We supply hairdressers and pet groomers, and our range has no shears for cutting rounded outlines. We want a pair of curved hair shears of the six-inch class, for daily professional use.

1. Volume is 5,000 pairs a year. Works cost should stay under 45 euros a pair.
2. At least 55 mm of cutting edge. The curve must carry the tips at least 12 mm out of the plane in which the blades turn. The tips must not prick an ear.
3. The user turns the shears over to cut with the curve facing either way, in the same hand, refitting nothing. The grip must feel the same both ways and pass a finger 16 mm thick. The little finger needs support and presses with up to 10 N.
4. The closed shears, with everything fitted, must go into a pouch 190 mm long and 65 mm wide. Mass 65 g at most.
5. A hard cut puts 30 N on the thumb, with the hair anywhere along the edge.
6. They must cut damp tissue cleanly from heel to tip, both ways up. Edge hardness 50 HRC or more.
7. The user sets the blade tension in fine steps with a small key. The setting must not drift during work.
8. They must close quietly beside a client's ear or a nervous dog.
9. They meet wet hair, clippings and disinfectant all day, and get a drop of oil daily. Clippings must stay out of the pivot.
10. Parts that wear against the hand or from closing must be replaceable with the trade's spares, which screw in with an M2.5 thread.
11. The maker is a small cutlery works. It cannot cast steel, and we will not buy it a new grinding machine.

The designer's answer:

**What turning the shears over asks**

The user flips the shears and the thumb moves into the other ring. An offset handle, with a shorter thumb side, would suit the hand one way up and be wrong the other way. So I make the handles symmetric, put both rings in one plane, and give each ring its own little-finger rest.

The ring centres sit about 66 mm behind the pivot and the tips 72.5 mm in front. Longer shanks would give more leverage, but they would also load the pivot more at the same thumb force. I point the rests backward, 19.5 degrees off the long axis. The closed shears then measure 167 x 57 mm. The ring openings are 23 x 17.8 mm.

Thirty newtons at the thumb gives 30 x 66 / 20 = 99 N on hair 20 mm from the pivot, and the pivot carries the sum, 129 N. At 10 mm it carries 30 x 66 / 10 + 30 = 228 N. The heel is therefore the hard case for the pivot.

**Two halves without a joint**

Each half is blade, pivot plate, shank and ring. Milling one from solid needs a block of about 152 x 34 x 18 mm, some 0.7 kg of steel for a half of about 25 g. Welding a blade to a separate handle adds a joint to align and polish, and the works cannot cast the handle. At 5,000 pairs a year, forging dies are the cheaper way, so I drop forge each half whole, with its curve in the die. Forging asks for draft and rounded sections, which the fingers want as well.

The cost aim also settles the steel. 440C would be harder, but it costs more and is harder to forge. 420 reaches 55 HRC, enough for the 50 asked. I harden from the tip to 30 mm behind the pivot. The rest of the shank and the ring stay at about 28 HRC, so the threaded holes are not brittle and the shank can be bent slightly to correct the overlap at the tips.

The pivot plates are 3 mm thick and the shanks nearly 6 mm where they begin, so that each shank takes up about the height of both plates and the rings line up. A scoop behind the pivot leads from one level to the other. With 4 mm plates and 8 mm shanks, the two handles, roughly 36 g together, would gain a third, and the shears would weigh about 70 g, over the limit. The shank's weakest section is near 35 mm behind the pivot, roughly an ellipse 3.6 mm wide and 5.3 mm high. Its bending stress is 30 x 31 / 6.8 = 137 MPa, far below yield at 28 HRC, about 650 MPa.

**Making two curved edges meet**

Both blades curve toward the same side, on a radius of about 150 mm, so one nests in the other. If the curves were identical, nothing would press the edges together. I therefore forge the moving blade to rise 14.0 mm at the tip and the still one 13.5 mm. This 0.5 mm of set presses the edges together at the point where they cross. I estimate 4 N near the heel and 3 N near the tips, still to be tested.

Behind each edge is a flat land 0.3 mm wide, then a shallow hollow, so that the faces do not drag. The moving blade's curve leans its face toward the other blade, so its hollow is deeper, 0.21 mm against 0.10 mm, and its land falls away by 2.5 degrees. The convex outer face rounds into a 45 degree bevel at the edge. Shut, each edge lies 0.4 mm inside the other blade's spine. The tips are rounded to 1.7 mm in plan.

Behind the pivot the halves bear on a half-moon ride of 9 mm radius, with 0.15 mm of relief beyond it. Ride, bush seat and convex edge are ground after hardening. A formed wheel grinds the moving blade's hollow and land. No wheel in the works follows the still blade's hollow, so that stays milled and polished, and only its land is honed.

**A pivot that holds its setting**

A plain screw in a plain hole is cheapest, but the hole wears with every cut and cannot be renewed. I use a flanged PEEK bush, 5 x 9 x 3 mm, pressed into the moving blade, which can be renewed. Its flange bears on the blade's outer face, and the screw head lies flat on the flange. A shielded ball bearing of that size would turn more easily, but its static rating is about 169 N, against 228 N at the heel. A bearing 11 mm across would carry more, but in a plate 12.4 mm wide it leaves at most 0.7 mm of steel each side, against up to 1.7 mm now.

The screw has flats that key it to the still blade, so opening and closing cannot drag the nut round. Its keyed shank also takes the pivot load in bending. From mid-journal to mid-web is 2.9 mm, and 228 x 2.9 / 5.9 gives about 112 MPa, which 303 stainless bar stands: even annealed it yields at 190 MPa or more.

Closing brings the tips together and rocks the still blade 0.28 degrees on the ride, so something in the stack must give. A disc spring, 8 x 4.2 x 0.2 mm, sits in a recess under the nut. It is pressed 0.10 mm of its 0.25 mm travel and clamps with about 27 N.

Between spring and nut lies a thin click plate, keyed to the screw's flats, with two pips that drop into 16 dimples under the nut. The thread is M3.5 x 0.35, so one click is 0.35 / 16 = 0.022 mm, or on average 39 / 0.25 x 0.022 = 3.4 N of clamp. At each click the plate must slide down the flats while they hold it against turning. With 45 degree dimples it would jam at a friction of about 0.22, which a neglected pivot can reach. With 20 degree flanks it jams only near 0.4. A 140 degree drill leaves exactly that flank.

**Where the hand and the closing stroke land**

The rests are turned pegs with M2.5 studs. The foot seats on steel, and a bought O-ring squeezed in a gland beneath it keeps the thread from working loose. With the little finger 10 mm out, the thread root sees 10 x 10.9 / 0.73 = 150 MPa. At the rest's end it is 10 x 17.8 / 0.73 = 244 MPa, too much for annealed 303, so the rests need cold-drawn bar that yields at 350 MPa.

For quiet closing, a polyurethane cap on a screwed-in steel stem, 70 mm behind the pivot, meets a pad on the opposite ring. Stem and cap together are 3.6 mm high, exactly the closed gap there. Adhesive would have to be broken for each spare, so an O-ring locks the stem, as it does the rests.

Screw, nut, rests and stem are turned from 303 bar, and the bush from PEEK rod. The click plate is stamped from 301 spring strip and the cap is injection moulded.

**Putting it together**

The halves are paired before grinding and stay paired. The bumper goes into the thumb ring first, while there is room. Then the bush is pressed into the moving blade from outside and reamed to 5 mm, the screw passes through it, and the still blade drops over the flats. Disc spring, click plate, a drop of oil and nut follow. The rests go in last. Then the tension is set and the tips' overlap checked.

**Check against the brief**

- Volume and cost: not costed. Forged halves, 420 steel and a standard spring and O-ring serve the aim. The sum against 45 euros has to be worked out before release.
- Edge and curve: met, with about 64 mm along the curve and tips 13.5 and 14.0 mm out, where 55 and 12 mm are asked. The tips are rounded to 1.7 mm; that they do not prick has still to be tried.
- Both ways up: met by symmetric rings with a rest on each. A 16 mm finger passes the 17.8 mm opening. The rest's 10 N stays open until cold-drawn bar is specified and fatigue at its thread worked out.
- Pouch and mass: met, 167 x 57 mm in 190 x 65 mm, and 58 g of 65 g.
- 30 N anywhere along the edge: met by calculation. The bush sees 228 / (5 x 2.7) = 17 MPa at the heel, over the 2.7 mm that the screw's journal fills, while PEEK yields at roughly 120 MPa. A ball bearing of the same size would miss the heel. At 15 mm from the pivot it would see 162 N, just within its 169 N, and at 10 mm 228 N. Some makers rate stainless bearings a fifth lower, which would move the limit out to about 19 mm. The bush turns with more drag, wears sooner and has no shields against clippings, so it has still to be tried with hair at the heel and with wet clippings.
- Clean cut: to be tested on damp tissue. Hardness is met at 55 HRC.
- Tension: the fine steps are met at 0.022 mm. The nut has slots for a small forked key, which has still to be drawn. Whether the setting holds through a day is to be tested. The click depends on oil, and a dry pivot will turn stiffly.
- Quiet closing: to be tested. Opening has no soft stop, and at 143 degrees steel meets steel.
- Wet use: every metal part is stainless, but the bush is not shielded. Keeping clippings out is missed: the two hollows leave about 0.3 mm open toward the bush. A seal round the screw, between the halves, must be added. Resistance to disinfectant and clippings is then to be tested.
- Spares: met for the rests, with M2.5 studs up to 3.2 mm long, but missed for the bumper. It has the same thread and unscrews as the rests do, but a spare must be 3.6 mm high to keep the overlap. Before release the closed gap must therefore be matched to a bumper height that the trade stocks, which has still to be looked up.
- Maker's limits: met, with no casting and no new grinder. The price is a still blade whose hollow is not ground.

One more trade-off: shut, the blades touch only at ride and tips. I expect about 0.2 mm of light between the edges at mid-length, which is the cost of a real set.

The model does not yet have the changes due before release: it still has the 3.6 mm gap, no seal and no key, and does not specify cold-drawn bar for the rests.

design.py (build123d, millimetres) builds the pieces and their assembly, and ends with product, the parts list, where each made piece names the folder of its shop programs. Its other words: bodies: what moves as one, the first standing still; joins: how the copies of a body hold; joints: a tree, each at 0 in the pose drawn; holds_by: the pair that keeps a setting, or hand, or load; flexible: thin and springy; stops: copies that meet at the end of a range; order: each copy with the way it comes from, and how far; show: about six seconds of the product at work; stands: false if it is held, hung or bolted down; comes_out: pulls right out; bends: pressed aside as the other moves; yearly: how many are made in a year; spec: the ratings, loads, sizes and flows of such a product.

FILE: design.py
"""Curved hair shears, 6 inch: two forged halves on a bushed pivot with a sprung click nut."""
from functools import cache
from math import cos, radians, sin, sqrt, tan

from build123d import *


# Each half has its pivot at the origin, tip toward -x, edge and ring toward +y, inner face on z = 0, outer face up.
PLATE, HALF_WIDTH = 3.0, 6.2  # thickness and half the width of the pivot plate
TAPER = 0.55  # degrees by which the handle's faces fall toward the ring
# Plate, shank and ring: x, y, and how far the rounded side draws in; the ring is fuller under rest and bumper.
OUTLINE = [
    (-14, HALF_WIDTH, 0.6), (-4, HALF_WIDTH, 0.6), (6, 6.1, 0.6), (16, 6.0, 0.7), (24, 6.3, 1.1), (32, 7.2, 1.5),
    (40, 8.9, 1.7), (46, 10.7, 1.7), (50.5, 13.6, 1.6), (54, 18.5, 1.4), (58.5, 23.7, 1.6), (64, 27.2, 1.7),
    (69.5, 28, 1.7), (75, 25.9, 1.7), (78.5, 21.3, 0.9), (79.4, 16, 1.7), (78.2, 10.3, 1.7), (75.3, 5.3, 1.7),
    (72.8, 3, 1.7), (70, 1.6, 1.3), (65.5, 1.1, 1.7), (60, 2.7, 1.7), (54, 5.5, 1.7), (49, 6.4, 1.7), (43, 5.8, 1.7),
    (35, 4.1, 1.6), (27, 1.7, 1.5), (21.5, -1.3, 1.3), (16, -4.9, 1.2), (11, -6.1, 1.2), (4, -HALF_WIDTH, 1.2),
    (-4, -HALF_WIDTH, 1.2), (-14, -HALF_WIDTH, 1.2)]
OPENING = [(x, y, 1.4) for x, y in [
    (53.8, 12), (55.1, 9.1), (59.5, 6.2), (65.5, 4.8), (71, 6.6), (74.7, 11.5), (75.7, 17), (74.4, 21.5),
    (69.5, 24.5), (64, 23.2), (58.5, 19.2), (55, 15.1)]]
LEVELS = (-84, -56, -28, 0, 28, 56, 84)  # degrees round the handle's elliptic section
PAD_Y = 1.2
PAD = {(72.8, 3): (72.7, 2.2), (70, 1.6): (70, PAD_Y)}  # the finger ring swells where the bumper lands
SCOOP_AT, SCOOP_ANGLE, SCOOP_R = (14.6, HALF_WIDTH), -31, 4.0  # where the inner face rises to the shank

# Blade
HEEL, TIP = -10.5, -72.5
RISE = 13.5  # of the tips, out of the pivot's plane
SET = 0.5
SWEEP, THINNING = 4.4, 1.2  # toward the tip, edge and spine each close in and the spine gets thinner
BEND_ARC = 30  # degrees, to past the tip
TIP_R, TIP_FLARE = 1.7, 25
EDGE_Y, BACK_Y = 5.8, -6.7  # the ground section; shut, each edge lies inside the other blade's spine
EDGE_ANGLE, BEVEL, EDGE_R = 45, 0.6, 3.5  # the convex face rounds into the edge
CROWN_R, CROWN_Z = 45, 3.1  # the convex outer face, and its height at the back
SHOULDER_X, SHOULDER_ANGLE, SHOULDER_R = -7.2, 9, 2.0  # where the convex face ends
LAND, HOLLOW_W = 0.3, 14.5  # inside line, and the hollow of the inner face, which runs out over the spine
STILL_HOLLOW, MOVING_HOLLOW = 0.1, 0.21  # deeper where the curve leans the face toward the other blade
LAND_LEAN = 2.5  # degrees by which the moving blade's inside line falls away for the same reason: only the edges touch
RIDE_X, RIDE_R, RELIEF = 3.5, 9.0, 0.15  # the ride is a half moon between the hollow and a relief

# Pivot: screw head, bush, moving blade, still blade, disc spring, click plate and nut bear on each other in this order.
BUSH_BORE, BUSH_D, BUSH_W = 5.0, 9.0, 3.0  # PEEK: a ball bearing of this size carries too little at the heel
FLANGE_D, FLANGE_W = 10.2, 0.6  # of the bush
SEAT_D, JOURNAL = BUSH_D - 0.03, BUSH_BORE - 0.02  # the bush is pressed in, then reamed; the screw slips in by hand
FACING_D, FACING_Z = 13.0, 2.8  # the flange bears on this
RECESS_D, RECESS_Z = 8.3, 1.6  # the disc spring stands on this floor, and the web below guides the screw
THREAD, PITCH = 3.5, 0.35  # M3.5 x 0.35
KEY_D, KEY_FLATS, KEY_PLAY, KEY_R = 4.0, 3.5, 0.1, 0.75  # plain shank that keys still blade and click plate
HEAD_D, HEAD_RIM, HEAD_H = 9.0, 0.6, 1.0
JOURNAL_END, KEY_END, THREAD_END, SCREW_LENGTH = 2.7, 5.7, 8.1, 8.7  # up from the head
UNDERCUT_D, UNDERCUT_W = 3.0, 0.9  # the thread's relief
SPRING_D, SPRING_BORE, SPRING_T, SPRING_FREE = 8.0, 4.2, 0.2, 0.45  # disc spring DIN 2093 C 8, 39 N when flat
SPRING_FITTED = 0.35
CLICK_D, CLICK_T, CLICK_PLAY = 7.8, 0.3, 0.1
PIP_AT, PIP_D, PIP_H = 2.8, 0.5, 0.08
CLICKS, RAMP = 16, 20  # degrees of the dimples' flanks: flat, so that the click plate slides on the screw's flats
DIMPLE_D = PIP_D + 2 * PIP_H / tan(radians(RAMP))
DIMPLE_H = DIMPLE_D / 2 * tan(radians(RAMP))
NUT_D, NUT_RIM, NUT_H, NUT_MOUTH = 8.0, 1.6, 2.6, 4.0
POCKET_D, POCKET_H = 4.3, 0.45  # clears the screw's shank as the nut is tightened
SLOT_W, SLOT_SAW, SLOT_CENTRE = 1.1, 8.0, (5.6, 4.5)  # a saw cut on each side of the screw's end, for a forked key

# Rests and bumper
STUD, STUD_PITCH = 2.5, 0.45  # M2.5, the trade's thread for spare rests and bumpers
STUD_LENGTH, STUD_RELIEF, STUD_CHAMFER = 3.0, 0.9, 0.2
REST_AT, REST_ANGLE, BUMPER_AT = (78.1, 21.2), 19.5, (70.0, 2.4)  # middles of the spot faces
SPOT_D, HOLE_DEPTH = 4.5, 5.5
REST_FOOT, REST_WAIST, REST_BELLY = (1.8, 1.2), (1.55, 5.6), (2.6, 13.8)  # radius and height
REST_CREST, REST_RIM, REST_BUTTON, REST_LENGTH = (2.65, 14.5), (2.35, 15.2), 2.05, 16.9
GROOVE_DEPTH, GROOVE_R, REST_GROOVE, COLLAR_GROOVE = 0.15, 0.5, 0.7, 1.2  # round the rest's foot and the collar; their heights
WASHER_BORE, WASHER_CORD, GLAND_D = 2.0, 0.5, 2.8  # the foot seats on steel; O-ring 2 x 0.5, sunk under it, locks it
COLLAR_D, COLLAR_H = 4.3, 1.9
NECK_D, NECK_H, BARB_D, BARB_H = 1.6, 0.5, 2.2, 0.5  # the cap snaps over this
CAP_D, CAP_H, CAP_R = 4.1, BUMPER_AT[1] + PAD_Y - COLLAR_H, 1.4

BEVEL_TOP = (EDGE_Y - BEVEL, BEVEL * tan(radians(EDGE_ANGLE)))
CROWN = RadiusArc(BEVEL_TOP, (BACK_Y, CROWN_Z), -CROWN_R)
HEEL_PLANE = Plane.YZ.offset(HEEL)
SHOULDER_PLANE = Plane(Pos(SHOULDER_X, 0) * Rot(Z=-SHOULDER_ANGLE) * Plane.YZ.location)
SCOOP_PLANE = Plane(Pos(*SCOOP_AT) * Rot(Z=SCOOP_ANGLE) * Plane.YZ.location)
REST_SEAT = Plane(Pos(*REST_AT) * Rot(Z=REST_ANGLE) * Plane.YZ.location)
BUMPER_SEAT = Plane(Pos(*BUMPER_AT) * Plane.XZ.location)
STUD_SIDE = [(0, -STUD_LENGTH), (STUD / 2 - STUD_CHAMFER, -STUD_LENGTH), (STUD / 2, STUD_CHAMFER - STUD_LENGTH),
             (STUD / 2, -STUD_RELIEF), (WASHER_BORE / 2, -STUD_RELIEF), (WASHER_BORE / 2, 0)]
BARB = [(NECK_D / 2, 0), (NECK_D / 2, NECK_H), (BARB_D / 2, NECK_H), (BARB_D / 2, NECK_H + BARB_H / 2),
        (NECK_D / 2, NECK_H + BARB_H), (0, NECK_H + BARB_H)]
STANDING = (Align.CENTER, Align.CENTER, Align.MIN)


def rounded(rows, closed):
    """A solid over an outline that has the metal on its right, with sides of half-elliptic section."""
    points = [Vector(x, y) for x, y, _ in rows]
    runs = [0]
    for a, b in zip(points, points[1:] + points[:closed]):
        runs.append(runs[-1] + (b - a).length)
    widest = Edge.make_spline(points, periodic=closed, parameters=runs)
    inward = [widest.tangent_at(p).cross(Vector(0, 0, 1)) * row[2] for p, row in zip(points, rows)]
    with BuildPart() as body:
        for level in map(radians, LEVELS):
            height = sin(level) / sin(radians(LEVELS[-1]))
            with BuildSketch(Location((0, 0, PLATE * height), (0, TAPER * height, 0))):
                with BuildLine():
                    drawn = [p + n * (1 - cos(level)) for p, n in zip(points, inward)]
                    add(Edge.make_spline(drawn, periodic=closed, parameters=runs))
                    if not closed:
                        Line(drawn[-1], drawn[0])
                make_face()
        loft()
    return body.part


@cache
def handle(pad):
    """Pivot plate, shank and ring at their full height, ending square at the heel."""
    outline = [(*(PAD.get((x, y), (x, y)) if pad else (x, y)), r) for x, y, r in OUTLINE]
    with BuildPart() as body:
        add(rounded(outline, closed=False))
        add(rounded(OPENING, closed=True), mode=Mode.SUBTRACT)
        split(bisect_by=HEEL_PLANE)
    return body.part


def lap(z):
    """The room below z in which the other half crosses; it ends in the scoop."""
    with BuildPart() as room:
        with BuildSketch(SCOOP_PLANE) as side:
            with Locations((SCOOP_R + z, z)):
                Rectangle(50, 10, align=Align.MAX)
            fillet(side.vertices(), SCOOP_R)
        extrude(amount=40, both=True)
    return room.part


def ride():
    """What the relief leaves standing: the front of the plate and the half moon behind the pivot"""
    with BuildPart() as kept:
        with BuildSketch():
            Circle(RIDE_R)
            Rectangle(-2 * HEEL, 2 * RIDE_R, align=(Align.MAX, Align.CENTER))
        extrude(amount=PLATE)
    return kept.part


def shoulder():
    """The room at the front of the plate in which the convex face runs out."""
    with BuildPart() as room:
        with BuildSketch(HEEL_PLANE.offset(-5)):
            Rectangle(20, 16)
            with Locations(CROWN.arc_center):
                Circle(CROWN_R, mode=Mode.SUBTRACT)
        extrude(amount=15)
        split(bisect_by=SHOULDER_PLANE, keep=Keep.BOTTOM)
        fillet(room.edges().filter_by(GeomType.ELLIPSE), SHOULDER_R)
    return room.part


def hollow_arc(rise):
    """Centre and radius of the hollow's section at the heel."""
    depth, lean = (STILL_HOLLOW, 0) if rise > 0 else (MOVING_HOLLOW, LAND_LEAN)
    radius = HOLLOW_W ** 2 / (8 * depth) + depth / 2
    return (EDGE_Y - LAND - HOLLOW_W / 2, LAND * tan(radians(lean)) + depth - radius), radius


def in_hollow(rise, y):
    centre, radius = hollow_arc(rise)
    return y, centre[1] + sqrt(radius ** 2 - (y - centre[0]) ** 2)


def plate_hollow(rise):
    """The hollow from the heel to the ride"""
    centre, radius = hollow_arc(rise)
    with BuildPart() as room:
        with Locations(HEEL_PLANE * Pos(*centre)):
            Cylinder(radius, 2 * (RIDE_X + SCOOP_R - HEEL))
        fillet(room.edges().filter_by(GeomType.CIRCLE), SCOOP_R)
    return room.part


def bend_axis(y, across, rise):
    """Axis of the arc that leaves the heel at y, and has moved across and risen so far at the tip."""
    drift = Vector(0, across, rise)
    radius = ((HEEL - TIP) ** 2 + drift.length ** 2) / (2 * drift.length)
    return Axis(Vector(HEEL, y, 0) + drift.normalized() * radius, Vector(-1, 0, 0).cross(drift))


def wedge(rise):
    """The ground section at the heel: convex face, edge, inside line and hollow."""
    back, middle, land = (in_hollow(rise, y) for y in (BACK_Y, 0, EDGE_Y - LAND))
    with BuildSketch() as section:
        with BuildLine():
            add(CROWN)
            Line((BACK_Y, CROWN_Z), back)
            ThreePointArc(back, middle, land)
            Polyline(land, (EDGE_Y, 0), BEVEL_TOP)
        make_face()
        fillet(section.vertices().sort_by_distance(BEVEL_TOP)[0], EDGE_R)
    return section.sketch


def blade(root, rise):
    """The plate's section runs on along the spine; the wedge of the ground faces runs along the edge."""
    with BuildPart() as body:
        revolve(root, bend_axis(-HALF_WIDTH, SWEEP, rise - THINNING), BEND_ARC)
        with BuildSketch(HEEL_PLANE):
            add(wedge(rise))
        revolve(axis=bend_axis(EDGE_Y, -SWEEP, rise), revolution_arc=BEND_ARC, mode=Mode.INTERSECT)
        with BuildSketch() as nose:
            with Locations((TIP + TIP_R - TIP_R / sin(radians(TIP_FLARE)), 0)):
                Polygon((0, 0), *[(-TIP, way * TIP * tan(radians(TIP_FLARE))) for way in (1, -1)], align=None)
            fillet(nose.vertices().sort_by(Axis.X)[0], TIP_R)
        extrude(amount=2 * RISE, both=True, mode=Mode.INTERSECT)
    return body.part


def half(rise, pad, seats):
    """One half without its pivot hole; rise is positive where the blade curves toward its outer face."""
    with BuildPart() as body:
        add(handle(pad))
        root = body.faces().sort_by(Axis.X)[0]
        add([lap(RELIEF) - ride(), plate_hollow(rise), shoulder()], mode=Mode.SUBTRACT)
        add(blade(root, rise))
        for seat in seats:
            with Locations(seat):
                Cylinder(SPOT_D / 2, 2, align=STANDING, mode=Mode.SUBTRACT)
                Hole(STUD / 2, HOLE_DEPTH)
                Hole(GLAND_D / 2, STUD_RELIEF)
    return body.part


def make_still_blade():
    with BuildPart() as body:
        add(half(RISE, pad=True, seats=[REST_SEAT]))
        with BuildSketch(Plane.XY.offset(RECESS_Z)):
            Circle(RECESS_D / 2)
        extrude(amount=PLATE, mode=Mode.SUBTRACT)
        with BuildSketch():  # keys the pivot screw
            RectangleRounded(KEY_D + KEY_PLAY, KEY_FLATS + KEY_PLAY, KEY_R)
        extrude(amount=PLATE, mode=Mode.SUBTRACT)
    return body.part


def make_moving_blade():
    with BuildPart() as body:
        add(half(-RISE - SET, pad=False, seats=[REST_SEAT, BUMPER_SEAT]))
        for d, z in ((SEAT_D, 0), (FACING_D, FACING_Z)):  # for the bush and its flange
            with BuildSketch(Plane.XY.offset(z)):
                Circle(d / 2)
            extrude(amount=PLATE, mode=Mode.SUBTRACT)
    return body.part


def make_pivot_screw():
    rim, end = (HEAD_D / 2, -HEAD_RIM), (THREAD / 2, THREAD_END)
    with BuildPart() as screw:
        with BuildSketch(Plane.XZ):
            with BuildLine():
                TangentArc((0, -HEAD_H), rim, tangent=(1, 0))
                Polyline(rim, (HEAD_D / 2, 0), (JOURNAL / 2, 0),
                         (JOURNAL / 2, JOURNAL_END), (KEY_D / 2, JOURNAL_END), (KEY_D / 2, KEY_END), (UNDERCUT_D / 2, KEY_END),
                         (UNDERCUT_D / 2, KEY_END + UNDERCUT_W), (THREAD / 2, KEY_END + UNDERCUT_W), end)
                TangentArc((0, SCREW_LENGTH), end, tangent=(1, 0))
                Line((0, SCREW_LENGTH), (0, -HEAD_H))
            make_face()
        revolve(axis=Axis.Z)
        with BuildSketch(Plane.XY.offset(JOURNAL_END)):
            with GridLocations(0, KEY_FLATS + KEY_D, 1, 2):
                Rectangle(KEY_D, KEY_D)
        extrude(amount=KEY_END - JOURNAL_END, mode=Mode.SUBTRACT)
    return screw.part


def make_pivot_bush():
    with BuildPart() as bush:
        Cylinder(BUSH_D / 2, BUSH_W, align=STANDING)
        Cylinder(FLANGE_D / 2, FLANGE_W, align=STANDING)
        Hole(BUSH_BORE / 2)
    return bush.part


def make_disc_spring():  # drawn free, so that it stands into the click plate by its preload
    with BuildPart() as spring:
        with BuildSketch(Plane.XZ):
            Polygon((SPRING_D / 2, 0), (SPRING_D / 2, SPRING_T), (SPRING_BORE / 2, SPRING_FREE),
                    (SPRING_BORE / 2, SPRING_FREE - SPRING_T), align=None)
        revolve(axis=Axis.Z)
    return spring.part


def make_click_plate():  # keyed on the screw's shank; the disc spring presses its two pips into the nut
    with BuildPart() as plate:
        Cylinder(CLICK_D / 2, CLICK_T, align=STANDING)
        with BuildSketch():
            Circle((KEY_D + CLICK_PLAY) / 2)
            Rectangle(CLICK_D, KEY_FLATS + CLICK_PLAY, mode=Mode.INTERSECT)
        extrude(amount=CLICK_T, mode=Mode.SUBTRACT)
        for z, mode in ((CLICK_T, Mode.ADD), (0, Mode.SUBTRACT)):
            with Locations((0, PIP_AT, z), (0, -PIP_AT, z)):
                Cone(PIP_D / 2 + PIP_H, PIP_D / 2, PIP_H, align=STANDING, mode=mode)
    return plate.part


def make_tension_nut():
    with BuildPart() as nut:
        with BuildSketch(Plane.XZ):
            with BuildLine():
                Polyline((0, NUT_H), (0, POCKET_H), (POCKET_D / 2, POCKET_H), (POCKET_D / 2, 0), (NUT_D / 2, 0), (NUT_D / 2, NUT_RIM))
                TangentArc((0, NUT_H), (NUT_D / 2, NUT_RIM), tangent=(1, 0))
            make_face()
        revolve(axis=Axis.Z)
        with Locations((0, 0, NUT_H)):
            CounterSinkHole(THREAD / 2, NUT_MOUTH / 2, counter_sink_angle=90)
        with BuildSketch(Plane.YZ):
            with Locations(SLOT_CENTRE):
                Circle(SLOT_SAW / 2)
            mirror(about=Plane.YZ)
        extrude(amount=SLOT_W / 2, both=True, mode=Mode.SUBTRACT)
        with PolarLocations(PIP_AT, CLICKS):  # the pips drop into these
            Cone(DIMPLE_D / 2, 0, DIMPLE_H, align=STANDING, mode=Mode.SUBTRACT)
    return nut.part


def make_finger_rest():
    button = (REST_BUTTON, REST_RIM[1])
    with BuildPart() as rest:
        with BuildSketch(Plane.XZ):
            with BuildLine():
                Polyline((0, REST_LENGTH), *STUD_SIDE, (REST_FOOT[0], 0), REST_FOOT)
                ThreePointArc(REST_FOOT, REST_WAIST, REST_BELLY)
                ThreePointArc(REST_BELLY, REST_CREST, REST_RIM)
                Line(REST_RIM, button)
                TangentArc((0, REST_LENGTH), button, tangent=(1, 0))
            make_face()
            with Locations((REST_FOOT[0] - GROOVE_DEPTH + GROOVE_R, REST_GROOVE)):
                Circle(GROOVE_R, mode=Mode.SUBTRACT)
        revolve(axis=Axis.Z)
    return rest.part


def make_rest_washer():
    with BuildPart() as washer:
        Torus((WASHER_BORE + WASHER_CORD) / 2, WASHER_CORD / 2)
    return washer.part


def make_bumper_stem():
    with BuildPart() as stem:
        with BuildSketch(Plane.XZ):
            Polygon(*STUD_SIDE, (COLLAR_D / 2, 0), (COLLAR_D / 2, COLLAR_H),
                    *[(r, COLLAR_H + z) for r, z in BARB], align=None)
            with Locations((COLLAR_D / 2 - GROOVE_DEPTH + GROOVE_R, COLLAR_GROOVE)):
                Circle(GROOVE_R, mode=Mode.SUBTRACT)
        revolve(axis=Axis.Z)
    return stem.part


def make_bumper_cap():
    with BuildPart() as cap:
        with BuildSketch(Plane.XZ) as side:
            Polygon(*BARB[::-1], (CAP_D / 2, 0), (CAP_D / 2, CAP_H), (0, CAP_H), align=None)
            fillet(side.vertices().sort_by_distance((CAP_D / 2, CAP_H))[0], CAP_R)
        revolve(axis=Axis.Z)
    return cap.part


HEAD = Pos(0, 0, HEAD_H)
MID = HEAD.position.Z + FLANGE_W + FACING_Z  # height of the plane in which the halves meet
# Shut, the halves touch at ride and tips only: the set rocks the still half on the ride, against the disc spring.
# As they open, the spring rocks it back, so the edges stay together where they cross.
ROCK = 0.28  # degrees
STILL = Pos(RIDE_R, 0, MID) * Rot(Y=ROCK) * Pos(-RIDE_R, 0, 0)
MOVING = Pos(0, 0, MID) * Rot(X=180)
FLOOR = Pos(0, 0, MID + RIDE_R * sin(radians(ROCK)) + RECESS_Z)
WIDE_OPEN = 143  # degrees: the moving blade meets the other half's shank

if __name__ == "__main__":
    rest, washer = make_finger_rest(), make_rest_washer()
    assembly = Compound(children=[
        STILL * make_still_blade(),  # Still blade-1
        MOVING * make_moving_blade(),  # Moving blade-1
        HEAD * make_pivot_screw(),  # Pivot screw-1
        HEAD * make_pivot_bush(),  # Pivot bush-1
        FLOOR * make_disc_spring(),  # Disc spring-1
        FLOOR * Pos(0, 0, SPRING_FITTED) * make_click_plate(),  # Click plate-1
        FLOOR * Pos(0, 0, SPRING_FITTED + CLICK_T) * make_tension_nut(),  # Tension nut-1
        *[side * REST_SEAT.location * rest for side in (STILL, MOVING)],  # Finger rest
        *[side * REST_SEAT.location * Pos(0, 0, -STUD_RELIEF / 2) * washer for side in (STILL, MOVING)],  # Rest washer
        MOVING * BUMPER_SEAT.location * Pos(0, 0, -STUD_RELIEF / 2) * washer,  # Rest washer-3
        MOVING * BUMPER_SEAT.location * make_bumper_stem(),  # Bumper stem-1
        MOVING * BUMPER_SEAT.location * Pos(0, 0, COLLAR_H) * make_bumper_cap(),  # Bumper cap-1
    ])


def thread(male, d, pitch, start, end, on=Plane.XY):
    return {"male": male, "d": d, "pitch": pitch, "from": on.from_local_coords((0, 0, start)), "to": on.from_local_coords((0, 0, end))}


HARD_STEEL = "stainless steel 420"
BAR_STEEL, STRIP_STEEL, CAP_PLASTIC = "stainless steel 303", "stainless spring steel 301", "TPU"
BRIGHT, BLACK = "polished stainless steel", "blackened steel"
STUD_THREAD = thread(True, STUD, STUD_PITCH, -STUD_RELIEF, -STUD_LENGTH)
REST_HOLE, BUMPER_HOLE = (thread(False, STUD, STUD_PITCH, -STUD_RELIEF, -STUD_LENGTH, seat) for seat in (REST_SEAT, BUMPER_SEAT))
CLICK = 360 / CLICKS
product = {
    "name": "Curved hair shears, 6 inch",
    "yearly": 5000,

    "pieces": {
        "Still blade": {"folder": "still_blade", "material": HARD_STEEL, "finish": BRIGHT, "threads": [REST_HOLE]},
        "Moving blade": {"folder": "moving_blade", "material": HARD_STEEL, "finish": BRIGHT, "threads": [REST_HOLE, BUMPER_HOLE]},
        "Pivot screw": {"folder": "pivot_screw", "material": BAR_STEEL, "finish": BLACK,
                        "threads": [thread(True, THREAD, PITCH, KEY_END + UNDERCUT_W, THREAD_END)]},
        "Tension nut": {"folder": "tension_nut", "material": BAR_STEEL, "finish": BLACK,
                        "threads": [thread(False, THREAD, PITCH, POCKET_H, NUT_H)]},
        "Click plate": {"folder": "click_plate", "material": STRIP_STEEL, "finish": "stainless steel", "flexible": True},
        "Finger rest": {"folder": "finger_rest", "material": BAR_STEEL, "finish": BLACK, "threads": [STUD_THREAD]},
        "Bumper stem": {"folder": "bumper_stem", "material": BAR_STEEL, "finish": "stainless steel", "threads": [STUD_THREAD]},
        "Bumper cap": {"folder": "bumper_cap", "material": CAP_PLASTIC, "finish": "#e4e4e0 plastic"},
        "Pivot bush": {"folder": "pivot_bush", "material": "PEEK", "finish": "#b8a888 plastic"},
        "Disc spring": {"bought": "disc spring DIN 2093 C 8, 8 x 4.2 x 0.2, stainless", "material": STRIP_STEEL,
                        "finish": "stainless steel", "flexible": True},
        "Rest washer": {"bought": "ORING 2x0.5", "material": "rubber NBR", "finish": "black rubber"},
    },
    "bodies": {
        "finger half": ["Still blade-1", "Pivot screw-1", "Disc spring-1", "Click plate-1",
                        "Finger rest-1", "Rest washer-1"],
        "thumb half": ["Moving blade-1", "Pivot bush-1", "Finger rest-2", "Rest washer-2", "Bumper stem-1", "Rest washer-3",
                       "Bumper cap-1"],
        "nut": ["Tension nut-1"],
    },
    "joins": [["Pivot bush-1", "Moving blade-1", "press"],  # flange and screw head hold it too
              ["Bumper cap-1", "Bumper stem-1", "snap"]],
    "joints": [
        {"name": "open", "type": "hinge", "on": "finger half", "moves": "thumb half", "at": [0, 0, MID], "axis": [0, 0, -1],
         "range": [0, WIDE_OPEN], "holds_by": ["Still blade-1", "Moving blade-1"]},
        # Below 0 the nut presses click plate and disc spring further down.
        {"name": "tension", "type": "screw", "on": "finger half", "moves": "nut", "at": [0, 0, MID], "axis": [0, 0, 1],
         "pitch": PITCH, "range": [-4 * CLICK, 11 * 360], "comes_out": True, "holds_by": ["Click plate-1", "Tension nut-1"]},
    ],
    "stops": [{"joint": "open", "at": 0, "between": ["Bumper cap-1", "Still blade-1"]},
              {"joint": "open", "at": WIDE_OPEN, "between": ["Moving blade-1", "Still blade-1"]}],
    "bends": [["Click plate-1", "Tension nut-1"]],
    "order": [
        {"put": ["Moving blade-1"]},
        {"group": "bumper", "steps": [{"put": ["Bumper stem-1"]}, {"put": ["Rest washer-3"], "from": [0, -1, 0], "travel": 6},
                                      {"put": ["Bumper cap-1"], "from": [0, 1, 0], "travel": 8}]},
        {"put": ["@bumper"], "from": [0, 1, 0], "travel": 8},
        {"put": ["Pivot bush-1"], "from": [0, 0, -1], "travel": 8},
        {"put": ["Pivot screw-1"], "from": [0, 0, -1], "travel": 15},
        {"put": ["Still blade-1"], "from": [0, 0, 1], "travel": 25},
        {"put": ["Disc spring-1"], "from": [0, 0, 1], "travel": 10},
        {"put": ["Click plate-1"], "from": [0, 0, 1], "travel": 10},
        {"put": ["Tension nut-1"], "from": [0, 0, 1], "travel": 10},
        *[step for n, out in ((1, REST_SEAT.z_dir.rotate(Axis.Y, ROCK)), (2, REST_SEAT.z_dir.rotate(Axis.X, 180))) for step in (
            {"group": f"rest {n}", "steps": [{"put": [f"Finger rest-{n}"]}, {"put": [f"Rest washer-{n}"], "from": list(-out), "travel": 6}]},
            {"put": [f"@rest {n}"], "from": list(out), "travel": 10})],
    ],
    "show": [{"move": {"open": 75}, "seconds": 1.2}, {"move": {"open": 0}, "seconds": 1},
             {"move": {"tension": -CLICK}, "seconds": 0.8},
             *[{"move": {"open": angle}, "seconds": 0.7} for angle in (35, 0, 35, 0)]],
    "stands": False,  # held in the hand
    "spec": {"size": [167, 57, None], "grams": 58,
             "loads": [{"joint": "open", "newtons": 30}, {"on": "Finger rest-1", "newtons": 10, "way": [0, -1, 0]}]},
}
